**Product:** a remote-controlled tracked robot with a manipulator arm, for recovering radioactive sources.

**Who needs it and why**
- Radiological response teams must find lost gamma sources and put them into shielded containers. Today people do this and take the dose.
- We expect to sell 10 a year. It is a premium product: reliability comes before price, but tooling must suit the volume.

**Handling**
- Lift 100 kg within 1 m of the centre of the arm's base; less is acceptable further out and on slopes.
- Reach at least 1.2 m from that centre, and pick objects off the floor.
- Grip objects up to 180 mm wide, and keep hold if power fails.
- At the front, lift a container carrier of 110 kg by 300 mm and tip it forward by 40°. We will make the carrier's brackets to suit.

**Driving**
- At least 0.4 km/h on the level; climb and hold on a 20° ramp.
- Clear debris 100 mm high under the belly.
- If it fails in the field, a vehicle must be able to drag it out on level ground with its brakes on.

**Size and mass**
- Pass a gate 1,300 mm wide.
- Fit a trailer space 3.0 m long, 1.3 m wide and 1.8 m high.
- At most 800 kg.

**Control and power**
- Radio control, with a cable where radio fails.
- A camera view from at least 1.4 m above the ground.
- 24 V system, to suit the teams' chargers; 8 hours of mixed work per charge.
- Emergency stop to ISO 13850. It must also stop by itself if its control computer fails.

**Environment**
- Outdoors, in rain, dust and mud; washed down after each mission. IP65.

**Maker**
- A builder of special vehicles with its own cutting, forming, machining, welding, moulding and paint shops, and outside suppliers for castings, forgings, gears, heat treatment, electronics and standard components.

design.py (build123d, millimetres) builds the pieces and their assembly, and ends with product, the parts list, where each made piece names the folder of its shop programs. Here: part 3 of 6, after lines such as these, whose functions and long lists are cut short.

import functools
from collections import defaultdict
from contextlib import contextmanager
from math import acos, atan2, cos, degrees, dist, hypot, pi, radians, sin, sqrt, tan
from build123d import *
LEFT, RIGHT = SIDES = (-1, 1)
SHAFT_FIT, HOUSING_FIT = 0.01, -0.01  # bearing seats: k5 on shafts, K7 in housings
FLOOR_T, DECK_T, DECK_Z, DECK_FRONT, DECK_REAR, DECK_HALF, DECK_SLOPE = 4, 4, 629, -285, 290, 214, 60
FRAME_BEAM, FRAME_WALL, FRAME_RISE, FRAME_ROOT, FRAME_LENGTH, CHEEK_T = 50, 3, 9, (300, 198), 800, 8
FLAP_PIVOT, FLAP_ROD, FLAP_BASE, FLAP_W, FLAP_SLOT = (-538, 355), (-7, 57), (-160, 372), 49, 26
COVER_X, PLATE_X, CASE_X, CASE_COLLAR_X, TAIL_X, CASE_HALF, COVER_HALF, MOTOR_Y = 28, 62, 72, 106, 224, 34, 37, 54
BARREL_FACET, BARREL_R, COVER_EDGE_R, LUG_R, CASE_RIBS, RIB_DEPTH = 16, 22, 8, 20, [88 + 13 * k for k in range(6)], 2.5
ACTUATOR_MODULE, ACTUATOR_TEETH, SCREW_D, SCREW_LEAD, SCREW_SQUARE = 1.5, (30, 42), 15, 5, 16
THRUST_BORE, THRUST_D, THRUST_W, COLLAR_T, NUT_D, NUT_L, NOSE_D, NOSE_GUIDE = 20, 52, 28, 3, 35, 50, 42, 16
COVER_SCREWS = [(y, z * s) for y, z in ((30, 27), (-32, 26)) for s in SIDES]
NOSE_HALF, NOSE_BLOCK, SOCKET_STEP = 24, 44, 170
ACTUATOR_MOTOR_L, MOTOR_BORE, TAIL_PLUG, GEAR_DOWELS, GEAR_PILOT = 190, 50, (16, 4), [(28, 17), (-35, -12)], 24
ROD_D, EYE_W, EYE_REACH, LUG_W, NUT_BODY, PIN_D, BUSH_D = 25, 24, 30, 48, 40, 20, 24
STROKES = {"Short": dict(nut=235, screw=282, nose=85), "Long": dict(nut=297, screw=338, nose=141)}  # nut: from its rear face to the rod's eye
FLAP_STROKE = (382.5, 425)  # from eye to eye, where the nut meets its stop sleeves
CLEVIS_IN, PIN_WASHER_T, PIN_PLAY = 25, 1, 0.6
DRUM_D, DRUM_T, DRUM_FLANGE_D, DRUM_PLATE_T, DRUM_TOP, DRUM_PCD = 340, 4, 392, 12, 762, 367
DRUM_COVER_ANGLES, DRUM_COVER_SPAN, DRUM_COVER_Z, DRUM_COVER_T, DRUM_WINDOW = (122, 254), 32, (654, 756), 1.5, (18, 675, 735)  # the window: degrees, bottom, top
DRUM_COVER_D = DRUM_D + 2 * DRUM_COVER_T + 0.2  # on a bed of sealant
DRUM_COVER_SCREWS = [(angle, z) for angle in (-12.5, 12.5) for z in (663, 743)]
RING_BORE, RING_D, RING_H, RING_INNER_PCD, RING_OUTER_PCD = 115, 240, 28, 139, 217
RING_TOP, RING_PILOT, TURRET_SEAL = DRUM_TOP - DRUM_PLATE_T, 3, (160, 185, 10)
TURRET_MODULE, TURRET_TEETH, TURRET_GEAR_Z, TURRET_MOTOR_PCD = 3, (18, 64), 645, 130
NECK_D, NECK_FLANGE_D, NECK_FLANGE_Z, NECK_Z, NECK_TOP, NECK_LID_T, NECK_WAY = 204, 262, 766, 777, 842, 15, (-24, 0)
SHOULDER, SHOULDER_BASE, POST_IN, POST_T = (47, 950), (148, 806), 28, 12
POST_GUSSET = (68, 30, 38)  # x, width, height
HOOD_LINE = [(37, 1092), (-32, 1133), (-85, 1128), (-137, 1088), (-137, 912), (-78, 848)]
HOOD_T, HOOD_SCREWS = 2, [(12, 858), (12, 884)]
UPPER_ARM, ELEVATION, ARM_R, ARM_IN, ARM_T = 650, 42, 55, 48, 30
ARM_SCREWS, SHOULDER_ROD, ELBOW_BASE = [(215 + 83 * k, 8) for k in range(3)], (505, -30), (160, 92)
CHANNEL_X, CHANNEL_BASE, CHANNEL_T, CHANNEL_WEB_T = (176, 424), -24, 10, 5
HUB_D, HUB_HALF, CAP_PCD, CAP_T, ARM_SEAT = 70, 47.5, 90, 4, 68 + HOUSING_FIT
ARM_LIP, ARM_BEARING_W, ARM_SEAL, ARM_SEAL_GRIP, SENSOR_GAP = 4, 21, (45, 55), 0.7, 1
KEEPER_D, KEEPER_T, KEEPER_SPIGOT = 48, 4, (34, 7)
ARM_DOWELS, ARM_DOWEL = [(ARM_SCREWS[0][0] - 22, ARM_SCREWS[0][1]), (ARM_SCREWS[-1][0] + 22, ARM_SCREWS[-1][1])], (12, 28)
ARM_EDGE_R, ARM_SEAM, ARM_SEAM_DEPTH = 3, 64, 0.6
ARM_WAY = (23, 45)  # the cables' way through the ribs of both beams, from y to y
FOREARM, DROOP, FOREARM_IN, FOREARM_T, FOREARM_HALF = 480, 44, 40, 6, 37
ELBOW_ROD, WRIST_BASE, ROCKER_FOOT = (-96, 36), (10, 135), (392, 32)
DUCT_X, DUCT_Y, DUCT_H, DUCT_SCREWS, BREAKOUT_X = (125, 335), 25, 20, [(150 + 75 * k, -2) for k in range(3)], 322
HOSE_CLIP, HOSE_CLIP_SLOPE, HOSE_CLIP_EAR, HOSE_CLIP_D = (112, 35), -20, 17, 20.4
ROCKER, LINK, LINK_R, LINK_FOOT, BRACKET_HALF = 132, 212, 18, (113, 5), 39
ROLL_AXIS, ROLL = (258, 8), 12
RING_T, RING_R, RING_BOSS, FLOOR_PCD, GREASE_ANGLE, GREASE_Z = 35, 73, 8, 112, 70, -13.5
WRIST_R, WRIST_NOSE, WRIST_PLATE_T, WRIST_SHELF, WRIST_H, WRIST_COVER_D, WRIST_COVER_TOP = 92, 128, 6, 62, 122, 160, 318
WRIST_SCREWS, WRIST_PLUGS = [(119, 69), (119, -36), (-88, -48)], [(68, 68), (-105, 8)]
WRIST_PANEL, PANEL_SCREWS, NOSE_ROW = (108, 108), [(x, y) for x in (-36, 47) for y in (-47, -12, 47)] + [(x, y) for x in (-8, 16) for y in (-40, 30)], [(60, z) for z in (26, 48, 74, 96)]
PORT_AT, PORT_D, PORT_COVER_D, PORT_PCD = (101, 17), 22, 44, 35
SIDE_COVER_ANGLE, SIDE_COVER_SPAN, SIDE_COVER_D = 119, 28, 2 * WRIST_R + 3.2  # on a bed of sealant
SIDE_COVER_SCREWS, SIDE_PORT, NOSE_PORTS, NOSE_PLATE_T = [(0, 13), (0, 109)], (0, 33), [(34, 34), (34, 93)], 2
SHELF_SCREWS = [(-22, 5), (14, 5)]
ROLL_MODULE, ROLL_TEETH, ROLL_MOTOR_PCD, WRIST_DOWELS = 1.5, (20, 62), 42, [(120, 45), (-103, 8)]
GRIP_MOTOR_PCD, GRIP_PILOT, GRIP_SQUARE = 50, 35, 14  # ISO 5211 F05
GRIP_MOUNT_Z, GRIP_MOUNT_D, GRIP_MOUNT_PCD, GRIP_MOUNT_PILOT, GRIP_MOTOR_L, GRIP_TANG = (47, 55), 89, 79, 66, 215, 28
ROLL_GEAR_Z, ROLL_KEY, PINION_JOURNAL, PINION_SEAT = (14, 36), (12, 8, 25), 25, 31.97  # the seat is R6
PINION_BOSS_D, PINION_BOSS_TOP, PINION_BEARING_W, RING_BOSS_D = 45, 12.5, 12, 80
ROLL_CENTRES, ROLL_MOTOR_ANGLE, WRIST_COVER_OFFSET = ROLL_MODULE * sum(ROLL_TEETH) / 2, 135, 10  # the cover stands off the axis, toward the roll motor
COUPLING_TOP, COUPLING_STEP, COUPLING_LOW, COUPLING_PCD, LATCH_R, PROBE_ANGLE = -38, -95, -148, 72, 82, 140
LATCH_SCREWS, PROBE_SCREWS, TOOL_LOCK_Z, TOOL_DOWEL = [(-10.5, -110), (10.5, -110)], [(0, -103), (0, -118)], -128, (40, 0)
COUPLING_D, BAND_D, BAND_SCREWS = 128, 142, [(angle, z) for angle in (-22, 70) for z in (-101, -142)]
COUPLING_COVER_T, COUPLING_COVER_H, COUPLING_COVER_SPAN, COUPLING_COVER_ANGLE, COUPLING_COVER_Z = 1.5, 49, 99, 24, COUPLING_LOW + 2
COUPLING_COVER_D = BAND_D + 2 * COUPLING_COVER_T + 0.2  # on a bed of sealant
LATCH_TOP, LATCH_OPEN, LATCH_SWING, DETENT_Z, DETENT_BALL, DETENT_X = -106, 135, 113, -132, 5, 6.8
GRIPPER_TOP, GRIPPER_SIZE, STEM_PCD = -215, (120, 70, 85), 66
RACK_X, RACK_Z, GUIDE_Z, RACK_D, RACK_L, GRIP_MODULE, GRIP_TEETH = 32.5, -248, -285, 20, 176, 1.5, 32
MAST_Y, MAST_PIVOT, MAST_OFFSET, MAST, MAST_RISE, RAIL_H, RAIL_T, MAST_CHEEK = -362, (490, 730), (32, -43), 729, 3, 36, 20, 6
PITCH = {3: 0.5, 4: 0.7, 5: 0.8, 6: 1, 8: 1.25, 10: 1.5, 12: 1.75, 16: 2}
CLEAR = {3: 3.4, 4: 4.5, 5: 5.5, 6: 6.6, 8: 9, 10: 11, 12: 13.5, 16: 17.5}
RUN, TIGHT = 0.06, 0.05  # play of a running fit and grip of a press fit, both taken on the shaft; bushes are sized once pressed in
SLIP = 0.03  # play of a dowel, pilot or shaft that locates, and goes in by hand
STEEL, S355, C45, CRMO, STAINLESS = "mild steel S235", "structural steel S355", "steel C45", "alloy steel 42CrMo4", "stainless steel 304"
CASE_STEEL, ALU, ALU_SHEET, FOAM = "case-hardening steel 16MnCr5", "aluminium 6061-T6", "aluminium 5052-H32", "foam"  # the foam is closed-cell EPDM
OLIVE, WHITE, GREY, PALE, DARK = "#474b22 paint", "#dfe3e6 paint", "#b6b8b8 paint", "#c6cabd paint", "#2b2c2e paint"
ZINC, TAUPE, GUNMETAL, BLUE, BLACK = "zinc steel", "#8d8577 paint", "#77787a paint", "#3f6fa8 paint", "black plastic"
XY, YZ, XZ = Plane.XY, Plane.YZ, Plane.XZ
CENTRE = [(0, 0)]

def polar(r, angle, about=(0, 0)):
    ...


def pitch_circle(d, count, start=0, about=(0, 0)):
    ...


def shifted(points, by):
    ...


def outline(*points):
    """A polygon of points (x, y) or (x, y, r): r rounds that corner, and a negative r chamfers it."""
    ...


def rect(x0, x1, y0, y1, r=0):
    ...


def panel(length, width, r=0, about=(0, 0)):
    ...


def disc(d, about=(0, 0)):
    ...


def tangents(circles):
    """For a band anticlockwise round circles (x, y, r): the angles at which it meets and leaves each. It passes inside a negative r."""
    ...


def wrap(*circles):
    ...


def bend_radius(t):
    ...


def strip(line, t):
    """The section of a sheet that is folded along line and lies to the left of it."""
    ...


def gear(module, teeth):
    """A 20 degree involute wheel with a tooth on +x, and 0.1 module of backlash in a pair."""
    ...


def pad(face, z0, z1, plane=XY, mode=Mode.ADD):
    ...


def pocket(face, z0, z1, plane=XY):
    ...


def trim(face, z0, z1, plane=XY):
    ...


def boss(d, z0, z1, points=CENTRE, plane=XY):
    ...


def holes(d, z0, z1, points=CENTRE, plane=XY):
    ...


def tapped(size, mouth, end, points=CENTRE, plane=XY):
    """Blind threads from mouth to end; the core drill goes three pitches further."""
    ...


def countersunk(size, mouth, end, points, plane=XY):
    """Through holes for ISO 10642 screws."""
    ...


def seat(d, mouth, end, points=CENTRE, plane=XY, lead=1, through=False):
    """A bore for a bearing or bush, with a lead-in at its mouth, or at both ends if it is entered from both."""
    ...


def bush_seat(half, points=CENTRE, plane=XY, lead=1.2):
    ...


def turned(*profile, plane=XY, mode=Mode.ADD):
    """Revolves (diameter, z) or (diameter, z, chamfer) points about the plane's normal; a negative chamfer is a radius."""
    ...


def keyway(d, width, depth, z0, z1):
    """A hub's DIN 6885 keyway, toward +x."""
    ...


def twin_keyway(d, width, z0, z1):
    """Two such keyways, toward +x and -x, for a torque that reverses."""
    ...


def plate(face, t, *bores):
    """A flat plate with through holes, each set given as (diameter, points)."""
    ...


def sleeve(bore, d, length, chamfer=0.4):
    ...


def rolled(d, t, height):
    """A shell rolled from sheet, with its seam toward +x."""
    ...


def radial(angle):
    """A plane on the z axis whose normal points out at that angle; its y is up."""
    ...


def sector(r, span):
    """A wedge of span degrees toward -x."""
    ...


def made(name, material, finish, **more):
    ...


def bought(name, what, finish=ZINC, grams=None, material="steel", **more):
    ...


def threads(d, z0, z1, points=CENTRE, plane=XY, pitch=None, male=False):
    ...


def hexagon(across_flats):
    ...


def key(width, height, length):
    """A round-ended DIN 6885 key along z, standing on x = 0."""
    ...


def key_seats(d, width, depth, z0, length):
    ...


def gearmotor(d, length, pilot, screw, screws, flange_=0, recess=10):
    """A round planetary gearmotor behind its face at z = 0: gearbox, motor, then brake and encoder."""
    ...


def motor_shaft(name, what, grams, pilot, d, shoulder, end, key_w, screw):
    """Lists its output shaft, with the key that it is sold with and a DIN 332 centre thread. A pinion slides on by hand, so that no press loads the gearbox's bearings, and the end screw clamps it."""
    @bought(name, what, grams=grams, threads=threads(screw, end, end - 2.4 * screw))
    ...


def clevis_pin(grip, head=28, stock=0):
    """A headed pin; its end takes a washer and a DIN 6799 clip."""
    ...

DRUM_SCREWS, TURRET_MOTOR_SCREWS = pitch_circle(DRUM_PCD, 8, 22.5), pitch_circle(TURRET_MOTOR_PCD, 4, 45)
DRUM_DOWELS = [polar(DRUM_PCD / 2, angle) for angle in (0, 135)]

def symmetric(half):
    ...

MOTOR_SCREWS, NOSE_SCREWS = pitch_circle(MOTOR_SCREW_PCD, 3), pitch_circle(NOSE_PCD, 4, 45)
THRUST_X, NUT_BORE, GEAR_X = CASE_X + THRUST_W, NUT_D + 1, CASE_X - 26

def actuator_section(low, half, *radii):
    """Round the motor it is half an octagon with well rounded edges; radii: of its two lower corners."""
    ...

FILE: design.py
@made("Gear plate", ALU, "#b9ae92 paint")
def make_gear_plate():
    """The motor's pilot and the two dowels are reamed in one set-up, as are the dowels and the thrust bearing's seat in the case: the gears' centres hold to 0.08."""
    with BuildPart() as p:
        pad(actuator_section(-44, COVER_HALF, 20), 0, CASE_X - PLATE_X)
        holes(38, 0, CASE_X - PLATE_X)
        holes(GEAR_PILOT + SLIP, 0, CASE_X - PLATE_X, [(MOTOR_Y, 0)])
        holes(6 + SLIP, 0, CASE_X - PLATE_X, GEAR_DOWELS)
        holes(CLEAR[6], 0, CASE_X - PLATE_X, COVER_SCREWS)
        countersunk(4, 0, CASE_X - PLATE_X, shifted(MOTOR_SCREWS, (MOTOR_Y, 0)))
    return p.part


def gear_cover(eye):
    """eye: the plane in which the actuator swings."""
    with BuildPart() as p:
        pad(actuator_section(-44, COVER_HALF, 20), COVER_X, PLATE_X, YZ)
        fillet(p.faces().sort_by(Axis.X)[0].edges(), COVER_EDGE_R)
        pad(wrap((0, 0, LUG_R), (COVER_X, -LUG_R, 0), (COVER_X, LUG_R, 0)), -LUG_W / 2, LUG_W / 2, eye)
        holes(68, COVER_X + 7, PLATE_X, plane=YZ)
        holes(51, COVER_X + 7, PLATE_X, [(MOTOR_Y, 0)], YZ)
        bush_seat(LUG_W / 2, plane=eye, lead=1)
        holes(CLEAR[6], COVER_X, PLATE_X, COVER_SCREWS, YZ)
        holes(11, COVER_X, COVER_X + 6, COVER_SCREWS, YZ)
    return p.part


@made("Gear cover", ALU, GREY)
def make_gear_cover():
    return gear_cover(XY)


@made("Lift gear cover", ALU, GREY)
def make_lift_gear_cover():
    """Its eye is turned a quarter, since the loader's actuators lie flat under the belts."""
    return gear_cover(XZ)


ACTUATOR_MOTOR = "planetary geared motor 48 mm, 25:1, 14.4 Nm, brushless 24 V 400 W 6000 rpm, spring brake and multi-turn absolute encoder"


@bought("Actuator motor", ACTUATOR_MOTOR, DARK, 1900, threads=threads(4, 0, -10, MOTOR_SCREWS))
def make_actuator_motor():
    with BuildPart() as p:
        add(gearmotor(48, ACTUATOR_MOTOR_L, GEAR_PILOT, 4, MOTOR_SCREWS))
        boss(TAIL_PLUG[0], -ACTUATOR_MOTOR_L - TAIL_PLUG[1], -ACTUATOR_MOTOR_L)  # its keyed socket with the mated plug
    return p.part


motor_shaft("Actuator motor shaft", ACTUATOR_MOTOR, 50, GEAR_PILOT, 12, 11, 26.5, 4, 5)
bought("Actuator dowel", "ISO2338 6x16")(lambda: plate(disc(6), 16))


def pinion(module, teeth, width, bore, key_w):
    with BuildPart() as p:
        pad(gear(module, teeth), 0, width)
        holes(bore, 0, width)
        keyway(bore, key_w, 0.375 * key_w + 0.3, 0, width)
    return p.part


@made("Actuator pinion", CRMO, "blackened steel")
def make_actuator_pinion():
    return pinion(ACTUATOR_MODULE, ACTUATOR_TEETH[0], 16, 12, 4)


@made("Actuator gear", CRMO, "blackened steel")
def make_actuator_gear():
    with BuildPart() as p:
        pad(gear(ACTUATOR_MODULE, ACTUATOR_TEETH[1]), 0, 14)
        boss(30, 14, CASE_X - GEAR_X)
        pocket(panel(SCREW_SQUARE + 0.05, SCREW_SQUARE + 0.05), 0, CASE_X - GEAR_X)
    return p.part


def roller_screw(end):
    journal, collar = THRUST_BORE + SHAFT_FIT, THRUST_X + COLLAR_T
    with BuildPart() as p:
        turned((0, 37), (16, 37, 0.6), (16, GEAR_X + 1), (journal, GEAR_X + 1), (journal, THRUST_X), (27, THRUST_X), (27, collar), (SCREW_D, collar), (SCREW_D, end, 1), (0, end))
        pocket([Rot(0, 0, a) * rect(SCREW_SQUARE / 2, 12, -12, 12) for a in range(0, 360, 90)], GEAR_X + 1, CASE_X)
    return p.part


def push_rod(stroke):
    length = stroke["nut"] - NUT_BODY - EYE_REACH
    with BuildPart() as p:
        turned((17, 0), (ROD_D, 0, 1), (ROD_D, length, 0.6), (20, length), (20, length - 22), (18.5, length - 22), (18.5, length - 27), (17, length - 27))
    return p.part


def nose(length):
    with BuildPart() as p:
        turned((NUT_BORE, -3), (NOSE_D - RUN, -3, 0.4), (NOSE_D - RUN, 0), (62, 0), (62, NOSE_BLOCK, 0.5), (NOSE_D, NOSE_BLOCK), (NOSE_D, length, 3), (32, length, 0.4), (32, length - 4),
               (28, length - 4, 0.4), (28, length - 14), (26, length - 14), (26, length - NOSE_GUIDE), (NUT_BORE, length - NOSE_GUIDE))
        trim(panel(2 * NOSE_HALF, 2 * NOSE_HALF), -3, length)
        holes(CLEAR[5], 0, NOSE_BLOCK, NOSE_SCREWS)
    return p.part


def roller_nut():
    with BuildPart() as p:
        turned((SCREW_D + 0.1, 0), (NUT_D, 0, 0.5), (NUT_D, NUT_L, 0.5), (ROD_D, NUT_L), (ROD_D, NUT_BODY), (SCREW_D + 0.1, NUT_BODY))
    return p.part


FLAP_NUT = [length - STROKES["Short"]["nut"] for length in FLAP_STROKE]


@made("Rear stop sleeve", S355, "blackened steel")
def make_rear_stop_sleeve():
    """It stands on the thrust bearing's outer ring, and ends a flap's stroke."""
    with BuildPart() as p:
        turned((32.6, THRUST_X), (NUT_BORE - 0.1, THRUST_X), (NUT_BORE - 0.1, FLAP_NUT[0], 0.4), (29, FLAP_NUT[0], 0.4), (29, THRUST_X + 2), (32.6, THRUST_X + 2))
    return p.part


@made("Front stop sleeve", S355, "blackened steel")
def make_front_stop_sleeve():
    return sleeve(29, NUT_BORE - 0.1, TAIL_X + STROKES["Short"]["nose"] - NOSE_GUIDE - FLAP_NUT[1] - NUT_L)


def push_rod_threads(stroke):
    length = stroke["nut"] - NUT_BODY - EYE_REACH
    return threads(ROD_D, 0, 14, pitch=1.5, male=True) + threads(20, length, length - 22, pitch=1.5)


@made("Short push rod", C45, "chrome", threads=push_rod_threads(STROKES["Short"]))
def make_short_push_rod():
    return push_rod(STROKES["Short"])


@made("Short nose", ALU, GREY)
def make_short_nose():
    return nose(STROKES["Short"]["nose"])


@made("Long push rod", C45, "chrome", threads=push_rod_threads(STROKES["Long"]))
def make_long_push_rod():
    return push_rod(STROKES["Long"])


@made("Long nose", ALU, GREY)
def make_long_nose():
    return nose(STROKES["Long"]["nose"])


for kind, stroke in STROKES.items():
    what = f"planetary roller screw 15 x 5, C 26 kN, C0 43 kN, {stroke['screw'] - 37} long, with its nut"
    bought(f"{kind} roller screw", what, grams=round(1.35 * stroke["screw"]), threads=threads(16, 37, GEAR_X + 1, pitch=1.5, male=True))(functools.partial(roller_screw, stroke["screw"]))
    bought(f"{kind} roller nut", what, grams=250, threads=threads(ROD_D, NUT_L, NUT_BODY, pitch=1.5))(roller_nut)

bought("Rod guide", "wrapped PTFE plain bush 25 x 28 x 10", "bronze", 9)(lambda: sleeve(ROD_D + 0.08, 28 + TIGHT, 10, 0.3))
bought("Rod wiper", "sealing ring G 25 x 32 x 4, NBR", "black rubber", 2, "rubber NBR")(lambda: sleeve(ROD_D, 32, 4, 0.3))


@made("Rod eye", C45, ZINC, threads=threads(20, -EYE_REACH - 18, -EYE_REACH - 3, pitch=1.5, male=True))
def make_rod_eye():
    with BuildPart() as p:
        turned((0, -EYE_REACH - 18), (20, -EYE_REACH - 18, 1), (20, -EYE_REACH - 3), (17.6, -EYE_REACH - 3), (17.6, -EYE_REACH), (EYE_W, -EYE_REACH), (EYE_W, -18), (38, -5), (38, 5), (32, 11.5), (22, 16.5), (10, 19), (0, 19))
        pocket([rect(-20, 20, EYE_W / 2, 20), rect(-20, 20, -20, -EYE_W / 2)], -EYE_REACH, 19)
        bush_seat(EYE_W / 2, plane=XZ)
    return p.part

# ---------------------------------------------------------------- bushes, spacers and pins of the linkages; the loaded pins are hardened and ground
SPACERS = {"Crank spacer": (EYE_W / 2, CLEVIS_IN), "Channel spacer": (LUG_W / 2, ARM_IN - CHANNEL_T), "Arm spacer": (EYE_W / 2, ARM_IN), "Rocker spacer": (LUG_W / 2, FOREARM_IN)}
PINS = {"Clevis pin": 2 * (CLEVIS_IN + CHEEK_T), "Flap pin": FLAP_W, "Link pin": 2 * BRACKET_HALF, "Wrist pin": 2 * (FOREARM_IN + FOREARM_T), "Channel pin": 2 * ARM_IN,
        "Arm pin": 2 * (ARM_IN + ARM_T), "Mast pin": RAIL_T + 1 + 2 * MAST_CHEEK}


SHORT_BUSH, FLAP_BUSH = BRACKET_HALF - CLEVIS_IN, (FLAP_W - FLAP_SLOT) / 2
ROCKER_SLOT, LINK_SLOT = EYE_W / 2 + 1, LUG_W / 2 + 0.5  # half widths of the two forks at the knuckle
ROCKER_BUSH, LINK_BUSH = LUG_W / 2 - ROCKER_SLOT, CLEVIS_IN + CHEEK_T - LINK_SLOT
for piece, length in (("Eye bush", EYE_W), ("Lug bush", LUG_W), ("Short bush", SHORT_BUSH), ("Flap bush", FLAP_BUSH), ("Rail bush", RAIL_T), ("Rocker bush", ROCKER_BUSH), ("Link bush", LINK_BUSH)):
    what = f"fibre-wound PTFE-lined bush 20 x 24, cut to {length:g}, 140 MPa, friction 0.1, needs no grease"
    bought(piece, what, "bronze", round(0.28 * length), "PTFE")(functools.partial(sleeve, PIN_D, BUSH_D + TIGHT, length))


def spacer(name):
    inner, outer = SPACERS[name]
    return sleeve(PIN_D + 0.5, PIN_D + 6, outer - inner - 0.3)


@made("Crank spacer", STAINLESS, "stainless steel")
def make_crank_spacer():
    return spacer("Crank spacer")


@made("Channel spacer", STAINLESS, "stainless steel")
def make_channel_spacer():
    return spacer("Channel spacer")


@made("Arm spacer", STAINLESS, "stainless steel")
def make_arm_spacer():
    return spacer("Arm spacer")


@made("Rocker spacer", STAINLESS, "stainless steel")
def make_rocker_spacer():
    return spacer("Rocker spacer")


@made("Clevis pin", CRMO, ZINC)
def make_clevis_pin():
    return clevis_pin(PINS["Clevis pin"])


@made("Flap pin", CRMO, ZINC)
def make_flap_pin():
    return clevis_pin(PINS["Flap pin"])


@made("Link pin", CRMO, ZINC)
def make_link_pin():
    return clevis_pin(PINS["Link pin"], 34)


@made("Wrist pin", CRMO, ZINC)
def make_wrist_pin():
    return clevis_pin(PINS["Wrist pin"])


@made("Channel pin", CRMO, ZINC)
def make_channel_pin():
    return clevis_pin(PINS["Channel pin"])


@made("Arm pin", CRMO, ZINC)
def make_arm_pin():
    return clevis_pin(PINS["Arm pin"])


@made("Mast pin", CRMO, ZINC)
def make_mast_pin():
    return clevis_pin(PINS["Mast pin"])


# ---------------------------------------------------------------- turret
RING_OUTER_SCREWS, RING_INNER_SCREWS = pitch_circle(RING_OUTER_PCD, 12, 15), pitch_circle(RING_INNER_PCD, 12)
DRUM_SHELL_Z = DECK_Z + DRUM_PLATE_T
DRUM_PLUGS, NECK_CLAMPS = pitch_circle(296, 6, 240), pitch_circle(236, 6, 30)  # holes by which the two weldments are clamped for milling


@made("Drum flange", STEEL, WHITE)
def make_drum_flange():
    with BuildPart() as p:
        pad(disc(DRUM_FLANGE_D), 0, DRUM_PLATE_T)
        holes(DRUM_D - 2 * DRUM_T, 0, DRUM_PLATE_T)
        countersunk(8, DRUM_PLATE_T, 0, DRUM_SCREWS)
        holes(10.05, 0, DRUM_PLATE_T, DRUM_DOWELS)
    return p.part


@made("Drum shell", STEEL, WHITE)
def make_drum_shell():
    span, low, high = DRUM_WINDOW
    with BuildPart() as p:
        add(rolled(DRUM_D, DRUM_T, RING_TOP - RING_PILOT - DRUM_SHELL_Z))
        for middle in DRUM_COVER_ANGLES:
            pocket(Rot(0, 0, middle + 180) * sector(DRUM_D, span), low - DRUM_SHELL_Z, high - DRUM_SHELL_Z)  # for greasing the gears
            for angle, z in DRUM_COVER_SCREWS:
                holes(4, 0, DRUM_D, [(0, z - DRUM_SHELL_Z)], radial(middle + angle))
    return p.part


@bought("Filler plug", "sealing screw plug M8 x 10 with a black knurled head of 26", BLACK, 9, "PA6", threads=threads(8, 0, -10, male=True))
def make_filler_plug():
    with BuildPart() as p:
        turned((0, -10), (8, -10, 0.6), (8, 0), (26, 0), (26, 10, 2), (0, 10))
    return p.part


@made("Drum cover", STEEL, WHITE)
def make_drum_cover():
    low, high = DRUM_COVER_Z
    with BuildPart() as p:
        add(rolled(DRUM_COVER_D, DRUM_COVER_T, high - low))
        trim(sector(DRUM_D, DRUM_COVER_SPAN), 0, high - low)
        for angle, z in DRUM_COVER_SCREWS:
            holes(CLEAR[4], 0, DRUM_D, [(0, z - low)], radial(180 + angle))
    return p.part


@made("Drum top", S355, WHITE)
def make_drum_top():
    """The ring's recess and the seal's bore are cut after welding."""
    with BuildPart() as p:
        pad(disc(DRUM_D), -RING_PILOT, DRUM_PLATE_T)
        seat(RING_D + 0.05, -RING_PILOT, 0, lead=0.6)
        holes(TURRET_SEAL[1], 0, DRUM_PLATE_T)
        countersunk(8, DRUM_PLATE_T, 0, RING_OUTER_SCREWS)
        holes(8, -RING_PILOT, DRUM_PLATE_T, DRUM_PLUGS)  # plugged with set screws
    return p.part


SLEWING_RING = "sealed crossed-roller slewing ring RU178, 115 x 240 x 28"


def slewing_ring(bore, d, screws):
    with BuildPart() as p:
        add(plate(disc(d), RING_H, (bore, CENTRE), (CLEAR[8], screws)))
        holes(14, RING_H - 8.6, RING_H, screws)
    return p.part


bought("Slewing outer ring", SLEWING_RING, grams=4100)(lambda: slewing_ring(178.1, RING_D, RING_OUTER_SCREWS))
bought("Slewing inner ring", SLEWING_RING, grams=2700)(lambda: slewing_ring(RING_BORE, 178, RING_INNER_SCREWS))
bought("Turret seal", "radial lip seal 160 x 185 x 10 NBR, with dust lip", "black rubber", 110, "rubber NBR")(lambda: sleeve(*TURRET_SEAL))


@made("Turret gear", CRMO, "blackened steel")
def make_turret_gear():
    top = RING_TOP - RING_H - TURRET_GEAR_Z
    with BuildPart() as p:
        pad(gear(TURRET_MODULE, TURRET_TEETH[1]), 0, 35)
        turned((0, 35), (168, 35), (168, top, 1), (RING_BORE - RUN, top), (RING_BORE - RUN, top + 5, 0.8), (0, top + 5))
        turned((0, 0), (160, 0), (160, 25), (100, 25), (100, top + 5), (0, top + 5), mode=Mode.SUBTRACT)
        holes(CLEAR[8], 25, top, RING_INNER_SCREWS)
    return p.part


@made("Turret pinion", CRMO, "blackened steel")
def make_turret_pinion():
    return pinion(TURRET_MODULE, TURRET_TEETH[0], 40, 24, 8)


TURRET_MOTOR = "planetary geared motor 105 mm with square flange and reinforced output bearings, 500:1, 175 Nm, brushless 24 V 200 W 3000 rpm, spring brake and multi-turn absolute encoder"
bought("Turret motor", TURRET_MOTOR, DARK, 7500)(lambda: gearmotor(105, 260, 60, 8, TURRET_MOTOR_SCREWS, 120))
motor_shaft("Turret motor shaft", TURRET_MOTOR, 750, 60, 24, 29, 68.5, 8, 10)


def neck_hub(stock=0):
    low, face, top = RING_TOP - 5, NECK_FLANGE_Z, NECK_Z
    pilot, seat_z = RING_BORE - RUN + 2 * stock, RING_TOP - stock
    with BuildPart() as p:
        turned((90, low, 1), (pilot, low, 0.8 + stock), (pilot, seat_z), (TURRET_SEAL[0], seat_z, 1.5 + stock), (TURRET_SEAL[0], face), (NECK_FLANGE_D, face, 0.5), (NECK_FLANGE_D, top, 1.5), (90, top, 1))
        holes(8, seat_z, top, RING_INNER_SCREWS)
        holes(CLEAR[6], face, top, NECK_CLAMPS)
    return p.part


@made("Neck hub", S355, WHITE)
def make_neck_hub():
    """Its pilot and seat are cut after welding."""
    return neck_hub()


@made("Neck shell", STEEL, WHITE)
def make_neck_shell():
    return rolled(NECK_D, 6, NECK_TOP - NECK_LID_T - NECK_Z)


@made("Neck lid", S355, WHITE)
def make_neck_lid():
    return plate(disc(NECK_D), NECK_LID_T, (60, [NECK_WAY]))


@made("Neck lug", S355, WHITE)
def make_neck_lug():
    wall = sqrt((NECK_D / 2) ** 2 - CLEVIS_IN ** 2) + 0.1
    return plate(wrap((*SHOULDER_BASE, 22), (wall, SHOULDER_BASE[1] + 22, 0), (wall, NECK_Z, 0), (126, NECK_Z, 0)), CHEEK_T, (PIN_D, [SHOULDER_BASE]))


@made("Post cheek", S355, WHITE)
def make_post_cheek():
    return plate(wrap((*SHOULDER, 46), (1, NECK_TOP, 0), (90, NECK_TOP, 0)), POST_T, (HUB_D + 0.4, [SHOULDER]), (5, HOOD_SCREWS))


@made("Post gusset", S355, WHITE)
def make_post_gusset():
    _, width, height = POST_GUSSET
    return plate(outline((0, 0), (width, 0), (width, 3), (3, height), (0, height)), CHEEK_T)


@made("Post web", S355, WHITE)
def make_post_web():
    return plate(rect(-POST_IN, POST_IN, 0, 80), 8)


@made("Joint hub", S355, WHITE)
def make_joint_hub():
    with BuildPart() as p:
        turned(*symmetric([(40, HUB_HALF, 0.8), (48, HUB_HALF), (54, HUB_HALF - 1.5), (HUB_D, HUB_HALF - 1.5, 0.5)]))
    return p.part


ARM_BEARING_Z = (ARM_IN + ARM_LIP, ARM_IN + ARM_LIP + ARM_BEARING_W)
MAGNET_TOP, HOLDER_Z = ARM_IN + ARM_T + CAP_T - SENSOR_GAP, 66


@made("Joint shaft", CRMO, "blackened steel")
def make_joint_shaft():
    """It slides in and out by hand. Between its head and the keeper, one screw clamps inner rings, spacers and hub, and so ties the two beams; the head is hollowed to keep steel from the magnet."""
    outer, fit, (spigot, depth) = ARM_BEARING_Z[1], 40 - SLIP, KEEPER_SPIGOT
    head, tip, floor = outer + KEEPER_T, 0.5 - outer, depth + 0.5 - outer
    with BuildPart() as p:
        turned((0, floor), (spigot, floor), (spigot, tip), (fit, tip, 1), (fit, outer), (KEEPER_D, outer), (KEEPER_D, head, 1), (24, head), (24, HOLDER_Z + 5), (12.05, HOLDER_Z + 5), (12.05, HOLDER_Z), (0, HOLDER_Z))
        tapped(10, floor, floor + 22)
    return p.part


@made("Shaft keeper", CRMO, "blackened steel")
def make_shaft_keeper():
    spigot, depth = KEEPER_SPIGOT
    with BuildPart() as p:
        turned((0, -depth), (spigot - 0.2, -depth, 0.6), (spigot - 0.2, 0), (KEEPER_D, 0), (KEEPER_D, KEEPER_T, 1), (0, KEEPER_T))
        countersunk(10, KEEPER_T, -depth, CENTRE)
    return p.part


@made("Joint spacer", STAINLESS, "stainless steel")
def make_joint_spacer():
    """Faced to suit the measured hub and beams; the seal's lip runs on it."""
    return sleeve(40.1, ARM_SEAL[0], ARM_BEARING_Z[0] - HUB_HALF)


@made("Magnet holder", ALU, "aluminium")
def make_magnet_holder():
    with BuildPart() as p:
        turned((0, HOLDER_Z), (12, HOLDER_Z, 0.5), (12, MAGNET_TOP, 0.5), (6.1, MAGNET_TOP), (6.1, MAGNET_TOP - 3), (0, MAGNET_TOP - 3))
    return p.part


@bought("Arm seal", "sealing ring G 45 x 55 x 4, NBR", "black rubber", 5, "rubber NBR")
def make_arm_seal():
    """Its lip is drawn free: the spacer spreads it."""
    (bore, d), width = ARM_SEAL, ARM_LIP - 0.2
    lip = bore - 2 * ARM_SEAL_GRIP
    with BuildPart() as p:
        turned((lip, 0, 0.8), (d, 0, 0.3), (d, width, 0.3), (lip, width, 0.8))
    return p.part


bought("Sensor magnet", "diametrically magnetised NdFeB magnet 6 x 3", grams=0.6)(lambda: plate(disc(6), 3))
CAP_SCREWS = pitch_circle(CAP_PCD, 4)


def joint_cap(bore):
    """Its spigot clamps the bearing's outer ring against the beam's lip."""
    spigot = ARM_BEARING_Z[1] - ARM_IN - ARM_T
    with BuildPart() as p:
        turned((bore, 0), (59, 0), (59, spigot), (ARM_SEAT - RUN, spigot, 0.6), (ARM_SEAT - RUN, 0), (2 * ARM_R - 3, 0), (2 * ARM_R - 3, CAP_T, 1), (bore, CAP_T))
        countersunk(5, CAP_T, 0, CAP_SCREWS)
    return p.part


@made("Joint cap", ALU, WHITE)
def make_joint_cap():
    return joint_cap(0)


@made("Sensor cap", ALU, WHITE)
def make_sensor_cap():
    return joint_cap(16)  # the magnet stands through it


@bought("Angle sensor", "absolute magnetic angle sensor with limit outputs and CAN, 12 V 50 mA, IP67", GREY, 420, "aluminium")
def make_angle_sensor():
    with BuildPart() as p:
        pad(panel(104, 24, 11), 0, 4)
        pad(outline((-32, 0), (32, 0), (32, 50, -12), (-32, 50, -3)), -50, 50, XZ)
        boss(22, -38, 38, [(-30, 50)], XZ)
        holes(CLEAR[5], 0, 4, CAP_SCREWS[::2])
    return p.part


@made("Hood band", STEEL, OLIVE)
def make_hood_band():
    with BuildPart() as p:
        pad(strip(HOOD_LINE, HOOD_T), -POST_IN - POST_T, POST_IN + POST_T)
    return p.part


@made("Hood side", STEEL, OLIVE)
def make_hood_side():
    edge = [HOOD_LINE[0], *[(*corner, bend_radius(HOOD_T) + HOOD_T) for corner in HOOD_LINE[1:-1]], HOOD_LINE[-1]]
    return plate(outline(*edge, (22, HOOD_LINE[-1][1], 3), (22, 900, 10), (6, 928, 10), (6, 975, 10), (HOOD_LINE[0][0], 1030, 10)), HOOD_T, (CLEAR[5], HOOD_SCREWS))


# ---------------------------------------------------------------- upper arm and forearm
@made("Right arm beam", ALU, WHITE)
def make_right_arm_beam():
    """Two dowels take the elbow actuator's thrust from the channel, 6.1 kN each at work and 8.2 kN at its peak; the screws only clamp. The cables lie in its hollow, behind the channel's cheek and clear of both actuators."""
    ends, inner, outer = [(0, 0), (UPPER_ARM, 0)], ARM_IN, ARM_IN + ARM_T
    ribs = [x for x, _ in ARM_SCREWS]
    bays = [(66, ARM_DOWELS[0][0] - 18), *[(a + 18, b - 18) for a, b in zip(ribs, ribs[1:])], (ARM_DOWELS[1][0] + 18, SHOULDER_ROD[0] - 24), (SHOULDER_ROD[0] + 24, UPPER_ARM - 66)]
    with BuildPart() as p:
        pad(wrap(*[(*end, ARM_R) for end in ends]), inner, outer)
        fillet(p.faces().sort_by(Axis.Z)[-1].edges(), ARM_EDGE_R)
        pocket(outline((ARM_SEAM - ARM_SEAM_DEPTH, outer), (ARM_SEAM, outer - ARM_SEAM_DEPTH), (ARM_SEAM + ARM_SEAM_DEPTH, outer)), -ARM_R, ARM_R, XZ)  # the seam at the shoulder's boss is a groove
        pocket([rect(a, b, 10 - ARM_R, ARM_R - 10, 10.5) for a, b in bays], inner, outer - 7)
        pocket(rect(bays[0][0] + 30, bays[-1][1] - 30, *ARM_WAY), inner, outer - 7)
        holes(ARM_DOWEL[0] + SLIP, inner, inner + ARM_DOWEL[1] - CHANNEL_T + 5, ARM_DOWELS)
        holes(ARM_SEAL[1], inner, outer, ends)
        seat(ARM_SEAT, outer, ARM_BEARING_Z[0], ends)
        holes(PIN_D, inner, outer, [SHOULDER_ROD])
        countersunk(6, outer, inner, ARM_SCREWS)
        tapped(5, outer, outer - 14, [screw for end in ends for screw in shifted(CAP_SCREWS, end)])
    return p.part


@made("Left arm beam", ALU, WHITE)
def make_left_arm_beam():
    with BuildPart() as p:
        add(mirror(make_right_arm_beam(), XY, mode=Mode.PRIVATE))
    return p.part


@made("Channel cheek", S355, WHITE)
def make_channel_cheek():
    start, end = CHANNEL_X
    shape = wrap((*ELBOW_BASE, 21), (start - 50, CHANNEL_BASE + 46, -50), (start, CHANNEL_BASE, 0), (end, CHANNEL_BASE, 0), (end - 10, ARM_WAY[1] - 10, 10), (270, 90, -40))
    return plate(shape, CHANNEL_T, (6, ARM_SCREWS), (PIN_D, [ELBOW_BASE]), (ARM_DOWEL[0], ARM_DOWELS))


bought("Arm dowel", "ISO2338 12x28")(lambda: plate(disc(ARM_DOWEL[0]), ARM_DOWEL[1]))


@made("Channel web", S355, WHITE)
def make_channel_web():
    return plate(rect(*CHANNEL_X, CHANNEL_T - ARM_IN, ARM_IN - CHANNEL_T), CHANNEL_WEB_T)


@made("Forearm side", S355, WHITE)
def make_forearm_side():
    half = FOREARM_HALF
    shape = wrap((0, 0, 46), (55, -half - 40, -40), (FOREARM, 0, half), (*ROCKER_FOOT, 26), (335, half + 40, -40), (55, half + 40, -40))
    return plate(shape, FOREARM_T, (HUB_D + 0.4, CENTRE), (PIN_D, [(FOREARM, 0), ROCKER_FOOT]), (5, DUCT_SCREWS + [polar(HOSE_CLIP_EAR, HOSE_CLIP_SLOPE - 90, HOSE_CLIP)]))


@made("Forearm top", S355, WHITE)
def make_forearm_top():
    return plate(rect(48, 350, -FOREARM_IN, FOREARM_IN), 4)


@made("Forearm bottom", S355, WHITE)
def make_forearm_bottom():
    return plate(rect(48, 412, -FOREARM_IN, FOREARM_IN), 4)


@made("Elbow fin", S355, WHITE)
def make_elbow_fin():
    top = FOREARM_HALF
    shape = wrap((0, 0, 45), (47, top - 6, 0), (47, top, 0), (70, top, 0), (60, 90, -30), (*WRIST_BASE, 20), (*ELBOW_ROD, 20))
    return plate(shape, CHEEK_T, (HUB_D + 0.4, CENTRE), (PIN_D, [ELBOW_ROD, WRIST_BASE]))


@made("Cable duct", STEEL, WHITE)
def make_cable_duct():
    face, low, high = -FOREARM_IN - FOREARM_T, DUCT_Y - 17, DUCT_Y + 17
    with BuildPart() as p:
        pad(strip([(high, face + 4), (high, face - DUCT_H), (low, face - DUCT_H), (low, face), (-10, face)], 1.5), *DUCT_X, YZ)
        holes(CLEAR[5], face - DUCT_H - 1.5, face, DUCT_SCREWS + [(BREAKOUT_X, DUCT_Y)])
    return p.part


@bought("Hose clip", "rubber-lined P-clip for 18 mm, 12 wide, M5", WHITE, 9)
def make_hose_clip():
    with BuildPart() as p:
        boss(HOSE_CLIP_D, -6, 6, [(0, HOSE_CLIP_D / 2)], YZ)
        pad(rect(-6, 6, 0, HOSE_CLIP_EAR + 6, 2), 0, 2)
        holes(HOSE_CLIP_D - 2, -6, 6, [(0, HOSE_CLIP_D / 2)], YZ)
        holes(CLEAR[5], 0, 2, [(0, HOSE_CLIP_EAR)])
    return p.part


@bought("Breakout", "potted cable breakout, one hose to four leads, 60 V 25 A", DARK, 30, "PA6", threads=threads(5, 0, 9))
def make_breakout():
    with BuildPart() as p:
        pad(panel(36, 28, 3), 0, DUCT_H - 1)
        holes(5, 0, 9)
    return p.part


@made("Wrist rocker", ALU, WHITE)
def make_wrist_rocker():
    half, slot = LUG_W / 2, ROCKER_SLOT
    with BuildPart() as p:
        pad(wrap((0, 0, LINK_R), (ROCKER, 0, LINK_R)), -half, half)
        pocket(rect(32, ROCKER + 40, -slot, slot, 6.5), -LINK_R, LINK_R, XZ)
        bush_seat(half)
        bush_seat(half, [(ROCKER, 0)], lead=0.5)
    return p.part


@made("Wrist link", ALU, WHITE)
def make_wrist_link():
    r, foot, half, slot = LINK_R, LUG_W / 2, CLEVIS_IN + CHEEK_T, LINK_SLOT
    with BuildPart() as p:
        pad(wrap((0, 0, r), (LINK, 0, r)), -half, half)
        pocket([rect(-40, LINK - 66, side * foot, side * (foot + 30), 8.5) for side in SIDES], -r, r, XZ)
        pocket([rect(34, LINK - 62, -14, 14, 8.5), rect(LINK - 46, LINK + 40, -slot, slot, 8.5)], -r, r, XZ)
        bush_seat(foot)
        bush_seat(half, [(LINK, 0)], lead=0.5)
    return p.part


ROLL_PLANE = Plane((ROLL_AXIS[0], ROLL_AXIS[1], 0), (1, 0, 0), (0, 1, 0))
FLOOR_SCREWS = pitch_circle(FLOOR_PCD, 4)


@made("Wrist bracket", ALU, WHITE)
def make_wrist_bracket():
    x, top = ROLL_AXIS
    half, ring, grease = BRACKET_HALF, RING_R, Plane(ROLL_PLANE.location * radial(GREASE_ANGLE).location)
    neck = sqrt((ring + 12) ** 2 - (half + 12) ** 2)
    with BuildPart() as p:
        pad(outline((-26, -40, 12), (188, -40), (188, top - RING_T), (x + ring, top - RING_T), (x + ring, top), (134, top, 11), (118, 26, 16), (30, 56, 30), (-38, 42, 15), (-56, 2, 15)), -ring, ring)
        trim(wrap((-x - 60, -half, 0), (-neck, -half - 12, -12), (0, 0, ring), (-neck, half + 12, -12), (-x - 60, half, 0)), -60, 60, ROLL_PLANE)
        pocket(rect(-x - 80, 140 - x, -CLEVIS_IN, CLEVIS_IN, 10.5), -22 - top, 60, ROLL_PLANE)
        boss(RING_BOSS_D - RUN, 0, RING_BOSS, plane=ROLL_PLANE)
        holes(60, -RING_T, RING_BOSS, plane=ROLL_PLANE)
        seat(ARM_SEAT, -RING_T, 19 - RING_T, plane=ROLL_PLANE)
        seat(ARM_SEAT, RING_BOSS, RING_BOSS - 19, plane=ROLL_PLANE)
        tapped(6, 0, -16, FLOOR_SCREWS, ROLL_PLANE)
        tapped(8, ring, ring - 15, [(0, GREASE_Z)], grease)
        holes(3, ring, 28, [(0, GREASE_Z)], grease)  # it leads grease between the bearings
        bush_seat(half)
        holes(PIN_D, -half, half, [LINK_FOOT])
    return p.part


# ---------------------------------------------------------------- wrist case, roll and grip drives
ROLL_MOTOR_SCREWS, GRIP_MOTOR_SCREWS = pitch_circle(ROLL_MOTOR_PCD, 4, 45), pitch_circle(GRIP_MOTOR_PCD, 4, 45)
GRIP_MOUNT_SCREWS, PORT_SCREWS = pitch_circle(GRIP_MOUNT_PCD, 6, 30), pitch_circle(PORT_PCD, 3)
ROLL_MOTOR_AT, WRIST_COVER_AT = (polar(r, ROLL_MOTOR_ANGLE) for r in (ROLL_CENTRES, WRIST_COVER_OFFSET))
WRIST_LID_Z, MOTOR_SHELF, WRIST_COVERS_Z = WRIST_H - WRIST_PLATE_T, WRIST_SHELF + 8, (WRIST_H - WRIST_PANEL[1]) / 2
WRIST_CORNERS = [(WRIST_NOSE - 6, -39, 6), (WRIST_NOSE - 6, 72, 6), (0, 0, WRIST_R), (-103, 8, 15), (*WRIST_SCREWS[2], 9), (0, 0, WRIST_R)]
PANEL_ANGLE = tangents(WRIST_CORNERS)[1][1]
PANEL_FACE = Plane((*polar(-56, PANEL_ANGLE + 90, polar(WRIST_R, PANEL_ANGLE)), WRIST_H / 2), (*polar(1, PANEL_ANGLE + 90), 0), (*polar(1, PANEL_ANGLE), 0))


def wrist_plan():
    return wrap(*WRIST_CORNERS)


@made("Wrist floor", ALU, PALE)
def make_wrist_floor():
    """A boss backs the pinion's needle bearing over its whole length. That seat and the pilot on the bracket's ring are bored in one set-up."""
    with BuildPart() as p:
        pad(wrist_plan(), 0, WRIST_PLATE_T)
        boss(PINION_BOSS_D, WRIST_PLATE_T, PINION_BOSS_TOP, [ROLL_MOTOR_AT])
        holes(RING_BOSS_D, 0, WRIST_PLATE_T)
        holes(RING_BOSS_D + 1, WRIST_PLATE_T, PINION_BOSS_TOP)
        seat(PINION_SEAT, PINION_BOSS_TOP, 0, [ROLL_MOTOR_AT], lead=0.5)
        holes(CLEAR[5], 0, WRIST_PLATE_T, WRIST_SCREWS)
        holes(6, 0, WRIST_PLATE_T, WRIST_DOWELS)
        holes(PORT_D, 0, WRIST_PLATE_T, [PORT_AT])  # old grease is let out by it
        holes(3, 0, WRIST_PLATE_T, shifted(PORT_SCREWS, PORT_AT))
        countersunk(6, WRIST_PLATE_T, 0, FLOOR_SCREWS)
    return p.part


@made("Wrist case", ALU, PALE)
def make_wrist_case():
    shelf = MOTOR_SHELF
    with BuildPart() as p:
        pad(wrist_plan(), WRIST_PLATE_T, WRIST_LID_Z)
        pocket(wrap((100, -22, 12), (100, 56, 12), (0, 0, WRIST_R - 7)), WRIST_PLATE_T, WRIST_SHELF)
        pocket(wrap((100, -22, 12), (100, 58, 12), (0, 0, WRIST_R - 6), (*ROLL_MOTOR_AT, 26), (-98, 8, 11), (0, 0, WRIST_R - 6)), shelf, WRIST_LID_Z)
        holes(32.1, WRIST_SHELF, shelf, [ROLL_MOTOR_AT])
        holes(CLEAR[4], WRIST_SHELF, shelf, pitch_circle(ROLL_MOTOR_PCD, 4, 45 + ROLL_MOTOR_ANGLE, ROLL_MOTOR_AT))
        holes(73, WRIST_SHELF, shelf)  # the grip motor turns in it
        holes(6.1, WRIST_PLATE_T, WRIST_PLATE_T + 10, WRIST_DOWELS)
        tapped(5, WRIST_PLATE_T, WRIST_PLATE_T + 13, WRIST_SCREWS)
        tapped(5, WRIST_LID_Z, WRIST_LID_Z - 13, WRIST_SCREWS)
        holes(3, -16, 0, PANEL_SCREWS, PANEL_FACE)
        tapped(4, 0, -9, SHELF_SCREWS, PANEL_FACE)
        holes(20, -16, 0, [(4, -22)], PANEL_FACE)  # greasing port
        tapped(3, WRIST_NOSE, WRIST_NOSE - 8, NOSE_ROW, YZ)
        holes(PORT_D, WRIST_NOSE - 20, WRIST_NOSE, NOSE_PORTS, YZ)  # the gears' and the motors' rooms are washed out through them
        holes(PORT_D, WRIST_R - 10, WRIST_R, [SIDE_PORT], radial(SIDE_COVER_ANGLE))  # the roll pinion's mesh is checked through it
        holes(3, WRIST_R - 10, WRIST_R, SIDE_COVER_SCREWS, radial(SIDE_COVER_ANGLE))
    return p.part


@made("Port cover", ALU_SHEET, PALE)
def make_port_cover():
    return plate(disc(PORT_COVER_D), 1.5, (CLEAR[3], PORT_SCREWS))


@made("Side cover", ALU_SHEET, PALE)
def make_side_cover():
    with BuildPart() as p:
        add(rolled(SIDE_COVER_D, 1.5, WRIST_PANEL[1]))
        trim(sector(SIDE_COVER_D, SIDE_COVER_SPAN), 0, WRIST_PANEL[1])
        holes(CLEAR[3], 0, SIDE_COVER_D, shifted(SIDE_COVER_SCREWS, (0, -WRIST_COVERS_Z)), radial(180))
    return p.part


@made("Nose plate", ALU_SHEET, PALE)
def make_nose_plate():
    return plate(rect(WRIST_CORNERS[0][1], WRIST_CORNERS[1][1], WRIST_COVERS_Z, WRIST_H - WRIST_COVERS_Z, 2), NOSE_PLATE_T, (CLEAR[3], NOSE_ROW))


@made("Wrist panel", ALU_SHEET, PALE)
def make_wrist_panel():
    return plate(panel(*WRIST_PANEL, 2), 1.5, (CLEAR[3], PANEL_SCREWS), (CLEAR[4], SHELF_SCREWS))


@made("Wrist lid", ALU_SHEET, PALE, threads=threads(16, 0, WRIST_PLATE_T, WRIST_PLUGS, pitch=1.5))
def make_wrist_lid():
    with BuildPart() as p:
        pad(wrist_plan(), 0, WRIST_PLATE_T)
        holes(WRIST_COVER_D - 5, 0, WRIST_PLATE_T, [WRIST_COVER_AT])
        holes(16, 0, WRIST_PLATE_T, WRIST_PLUGS)
        countersunk(5, WRIST_PLATE_T, 0, WRIST_SCREWS)
    return p.part


@made("Wrist cover", ALU_SHEET, OLIVE)
def make_wrist_cover():
    return rolled(WRIST_COVER_D, 2, WRIST_COVER_TOP - WRIST_H - 2)


@made("Wrist cover top", ALU_SHEET, OLIVE)
def make_wrist_cover_top():
    return plate(disc(WRIST_COVER_D), 2)


ROLL_MOTOR = "planetary geared motor 50 mm, 300:1, 35 Nm (50 Nm peak), brushless 24 V 80 W 3000 rpm, spring brake and multi-turn absolute encoder"
GRIP_MOTOR = "planetary geared motor 70 mm, 625:1, 125 Nm, ISO 5211 F05 output, brushless 24 V 100 W 3000 rpm, spring brake and multi-turn absolute encoder"
bought("Roll motor", ROLL_MOTOR, DARK, 1800, threads=threads(4, 0, -10, ROLL_MOTOR_SCREWS))(lambda: gearmotor(50, 230, 32, 4, ROLL_MOTOR_SCREWS))
motor_shaft("Roll motor shaft", ROLL_MOTOR, 180, 32, 14, MOTOR_SHELF - ROLL_GEAR_Z[1], MOTOR_SHELF - ROLL_GEAR_Z[0] - 0.5, 5, 5)
bought("Grip motor", GRIP_MOTOR, DARK, 3400, threads=threads(6, 0, -10, GRIP_MOTOR_SCREWS))(lambda: gearmotor(70, GRIP_MOTOR_L, GRIP_PILOT, 6, GRIP_MOTOR_SCREWS, recess=20))


@bought("Grip motor output", GRIP_MOTOR, grams=70)
def make_grip_motor_output():
    with BuildPart() as p:
        turned((0, -19.9), (GRIP_PILOT - 8, -19.9), (GRIP_PILOT - 8, 3, 0.5), (0, 3))
        pocket(panel(GRIP_SQUARE + 0.05, GRIP_SQUARE + 0.05), -15, 3)
    return p.part


bought("Wrist dowel", "ISO2338 6x14")(lambda: plate(disc(6), 14))
bought("Roll key", "parallel key DIN 6885 A 12 x 8 x 25", grams=17)(lambda: key(*ROLL_KEY))
bought("Grip seal", "sealing ring G 24 x 32 x 4, NBR", "black rubber", 2, "rubber NBR")(lambda: sleeve(24, 32, 4, 0.3))


@bought("Pinion bearing", "closed-end drawn-cup needle bearing BK2512, 25 x 32 x 12, C0 15 kN", grams=23)
def make_pinion_bearing():
    with BuildPart() as p:
        turned((0, 0), (32, 0, 0.8), (32, PINION_BEARING_W, 0.5), (PINION_JOURNAL + 0.04, PINION_BEARING_W), (PINION_JOURNAL + 0.04, 1.2), (0, 1.2))
    return p.part


def roll_pinion(stock=0):
    width, end = ROLL_GEAR_Z[1] - ROLL_GEAR_Z[0], ROLL_GEAR_Z[1] - 2
    with BuildPart() as p:
        add(pinion(ROLL_MODULE, ROLL_TEETH[0], width, 14 - stock, 5))
        turned((21, width), (PINION_JOURNAL + stock, width), (PINION_JOURNAL + stock, end, 0.6), (21, end))
    return p.part


@made("Roll pinion", CASE_STEEL, "blackened steel")
def make_roll_pinion():
    """Case-hardened; its ground journal runs in the wrist's floor, which takes the teeth's force off the motor's shaft."""
    return roll_pinion()


@made("Roll gear", CRMO, "blackened steel")
def make_roll_gear():
    (low, high), top = ROLL_GEAR_Z, GRIP_MOUNT_Z[0]
    with BuildPart() as p:
        pad(gear(ROLL_MODULE, ROLL_TEETH[1]), low, high)
        boss(52, RING_BOSS, low)
        turned((GRIP_MOUNT_PILOT, high), (GRIP_MOUNT_D, high), (GRIP_MOUNT_D, top, 0.5), (GRIP_MOUNT_PILOT, top, 0.4))
        holes(40, RING_BOSS, high)
        twin_keyway(40, ROLL_KEY[0], RING_BOSS, high)
        tapped(5, top, top - 10, GRIP_MOUNT_SCREWS)
    return p.part


@made("Grip mount", S355, "blackened steel")
def make_grip_mount():
    """It carries the grip motor on the roll gear, so that rolling neither moves the jaws nor bears their torque."""
    low, top = GRIP_MOUNT_Z
    with BuildPart() as p:
        turned((GRIP_PILOT + 0.1, low - 1.5), (GRIP_MOUNT_PILOT - RUN, low - 1.5, 0.4), (GRIP_MOUNT_PILOT - RUN, low), (GRIP_MOUNT_D, low), (GRIP_MOUNT_D, top, 0.5), (GRIP_PILOT + 0.1, top, 0.5))
        countersunk(6, low - 1.5, top, GRIP_MOTOR_SCREWS)
        holes(CLEAR[5], low, top, GRIP_MOUNT_SCREWS)
    return p.part


COUPLING_SCREWS = pitch_circle(COUPLING_PCD, 4, 45)

@made("Roll spindle", CRMO, "blackened steel", threads=threads(40, 35, 45, pitch=1.5, male=True))
def make_roll_spindle():
    low = COUPLING_TOP - 10
    with BuildPart() as p:
        turned((25, low + 4), (32, low + 4), (32, low, 0.4), (90 - RUN, low, 0.6), (90 - RUN, COUPLING_TOP), (50, COUPLING_TOP), (50, -RING_T), (40 + SHAFT_FIT, -RING_T), (40 + SHAFT_FIT, RING_BOSS),
               (40 - RUN, RING_BOSS + 1), (40 - RUN, 45, 0.6), (25, 45, 0.5))
        key_seats(40, ROLL_KEY[0], 5, RING_BOSS + 2, ROLL_KEY[2])
        holes(8, low, COUPLING_TOP, COUPLING_SCREWS)
    return p.part


@made("Grip shaft", CRMO, "blackened steel")
def make_grip_shaft():
    """Its collar keeps it in the spindle when the gripper is taken off. The stem's spigot enters before its tang, whose point turns the pinion into line."""
    collar, shoulder = GRIP_MOUNT_Z[1] - 3.5, GRIPPER_TOP + 10.5
    tip, half = shoulder - GRIP_TANG, GRIP_SQUARE / 2
    with BuildPart() as p:
        turned((0, tip), (19, tip, 1), (19, shoulder), (24, shoulder, 1), (24, collar - 5), (28, collar - 5), (28, collar), (19, collar), (19, collar + 17, 1), (0, collar + 17))
        pocket([Rot(0, 0, a) * rect(half, 12, -12, 12) for a in range(0, 360, 90)], collar, collar + 17)
        for a in range(0, 360, 90):
            pocket(outline((half - 2.5, tip), (12, tip), (12, shoulder), (half, shoulder), (half, tip + 7)), -12, 12, radial(a))
    return p.part


@bought("Roll seal", "ORING 96x3.5", "black rubber")
def make_roll_seal():
    with BuildPart() as p:
        Torus((96 + 3.5) / 2, 3.5 / 2)
    return p.part


@made("Tool coupling", ALU, GREY)
def make_tool_coupling():
    floor = COUPLING_TOP - 10
    with BuildPart() as p:
        turned((50, COUPLING_LOW, 1), (BAND_D, COUPLING_LOW, 1.5), (BAND_D, COUPLING_STEP, 1.5), (COUPLING_D, COUPLING_STEP), (COUPLING_D, COUPLING_TOP + 2, 3), (103.4, COUPLING_TOP + 2), (103.4, COUPLING_TOP),
               (90, COUPLING_TOP, 0.6), (90, floor), (26, floor), (26, COUPLING_LOW + 40), (50, COUPLING_LOW + 40))
        holes(CLEAR[8], floor - 22, floor, COUPLING_SCREWS)
        holes(14, COUPLING_LOW, floor - 22, COUPLING_SCREWS)
        holes(8, COUPLING_LOW, COUPLING_LOW + 12, [TOOL_DOWEL])
        holes(7.7, COUPLING_LOW, COUPLING_LOW + 16, [TOOL_DOWEL])
        holes(10, 22, 72, [(0, TOOL_LOCK_Z)], radial(-90))
        tapped(5, 72, 58, LATCH_SCREWS, radial(90))
        tapped(5, 72, 58, PROBE_SCREWS, radial(PROBE_ANGLE))
        for angle, z in BAND_SCREWS:
            tapped(3, 72, 63, [(0, z)], radial(angle))
        holes(20, 20, 72, [(0, COUPLING_COVER_Z + COUPLING_COVER_H / 2)], radial(COUPLING_COVER_ANGLE))  # the stem's socket is washed out and greased through it
    return p.part


@made("Coupling cover", ALU_SHEET, GREY)
def make_coupling_cover():
    with BuildPart() as p:
        add(rolled(COUPLING_COVER_D, COUPLING_COVER_T, COUPLING_COVER_H))
        trim(sector(BAND_D, COUPLING_COVER_SPAN), 0, COUPLING_COVER_H)
        for angle, z in BAND_SCREWS:
            holes(CLEAR[3], 0, BAND_D, [(0, z - COUPLING_COVER_Z)], radial(180 + angle - COUPLING_COVER_ANGLE))
    return p.part


bought("Tool dowel", "ISO2338 8x20")(lambda: plate(disc(8), 20))


@made("Latch block", ALU, GREY, threads=threads(10, -124, -100, [(0, LATCH_R)]))
def make_latch_block():
    with BuildPart() as p:
        pad(rect(-17, 17, 60, LATCH_R + 10, 3), -140, -100)
        holes(BAND_D, -140, -100)
        holes(10, -140, -100, [(0, LATCH_R)])
        holes(10.2, -140, -124, [(0, LATCH_R)])
        holes(8, 0, 17, [(LATCH_R, DETENT_Z)], YZ)
        holes(CLEAR[5], 60, LATCH_R + 10, LATCH_SCREWS, radial(90))
    return p.part


LEVER = (53.5, 16, 50)  # its shank, bend radius and handle


@made("Latch lever", STAINLESS, "stainless steel", threads=threads(10, 0, -20, male=True))
def make_latch_lever():
    """Swung under the stem's flange it is a second catch; a ball holds it open and shut."""
    shank, r, handle = LEVER
    with BuildPart() as p:
        with BuildLine(XZ) as path:
            FilletPolyline((0, 0), (0, -shank - r), (r + handle, -shank - r), radius=r)
        with BuildSketch():
            Circle(5)
        sweep(path=path.line)
        for swing in (0, LATCH_SWING):
            holes(3.5, 3, 6, [(0, DETENT_Z - LATCH_TOP - PITCH[10] * swing / 360)], radial(-LATCH_OPEN - swing))
    return p.part


PLUNGER = "stainless spring plunger M8 x 16 with a 5 mm ball, 45 to 70 N"


@bought("Latch plunger", PLUNGER, "stainless steel", 4, threads=threads(8, 5.6, 21.6, male=True))
def make_latch_plunger():
    with BuildPart() as p:
        turned((DETENT_BALL + 0.1, 5.6), (8, 5.6, 0.6), (8, 21.6, 0.6), (0, 21.6), (0, 11), (DETENT_BALL + 0.1, 11))
        pocket(hexagon(4), 18, 21.6)
    return p.part


@bought("Latch ball", PLUNGER, "stainless steel", 0.5)
def make_latch_ball():
    with BuildPart() as p:
        Sphere(DETENT_BALL / 2)
    return p.part


@bought("Dose-rate probe", "gamma dose-rate probe, 12 V 30 mA, IP67", "#4a4a4e paint", 300, "aluminium")
def make_dose_rate_probe():
    with BuildPart() as p:
        pad(rect(-22, 22, 60, 104, 5), -126, -52)
        holes(BAND_D, -126, -52)
        holes(CLEAR[5], 60, 104, PROBE_SCREWS, radial(90))
        holes(9.5, 84, 104, PROBE_SCREWS, radial(90))
    return p.part


# ---------------------------------------------------------------- gripper
STEM_SCREWS = pitch_circle(STEM_PCD, 4, 45)


@made("Gripper stem", C45, "#8f9182 paint")
def make_gripper_stem():
    low, face, lock = GRIPPER_TOP, COUPLING_LOW, TOOL_LOCK_Z
    with BuildPart() as p:
        turned((34, low, 0.5), (84, low), (84, low + 8), (46, low + 8), (46, face - 22), (120, face - 22), (120, face - 10, 1), (104, face - 10), (104, face), (50 - RUN, face),
               (50 - RUN, lock - 5.5), (44, lock - 5.5), (44, lock + 5.5), (50 - RUN, lock + 5.5), (50 - RUN, face + 38, 1.5), (25, face + 38, 0.5), (25, low + 10.5), (34, low + 10.5))
        holes(CLEAR[6], low, low + 8, STEM_SCREWS)
        holes(11, face - 22, face, STEM_SCREWS)
        holes(8.1, face - 10, face, [TOOL_DOWEL])
    return p.part


@made("Gripper body", ALU, "#9a9c9c paint")
def make_gripper_body():
    length, width, height = GRIPPER_SIZE
    with BuildPart() as p:
        pad(panel(length, width, 2), GRIPPER_TOP - height, GRIPPER_TOP)
        holes(52, RACK_Z - 11, GRIPPER_TOP)
        holes(24, RACK_Z - 24, GRIPPER_TOP)
        holes(23.7, RACK_Z - 28, GRIPPER_TOP)
        holes(8, GRIPPER_TOP - height, RACK_Z)  # drain
        bush_seat(width / 2, [(side * RACK_X, z) for side in SIDES for z in (RACK_Z, GUIDE_Z)], XZ)
        tapped(6, GRIPPER_TOP, GRIPPER_TOP - 14, STEM_SCREWS)
    return p.part
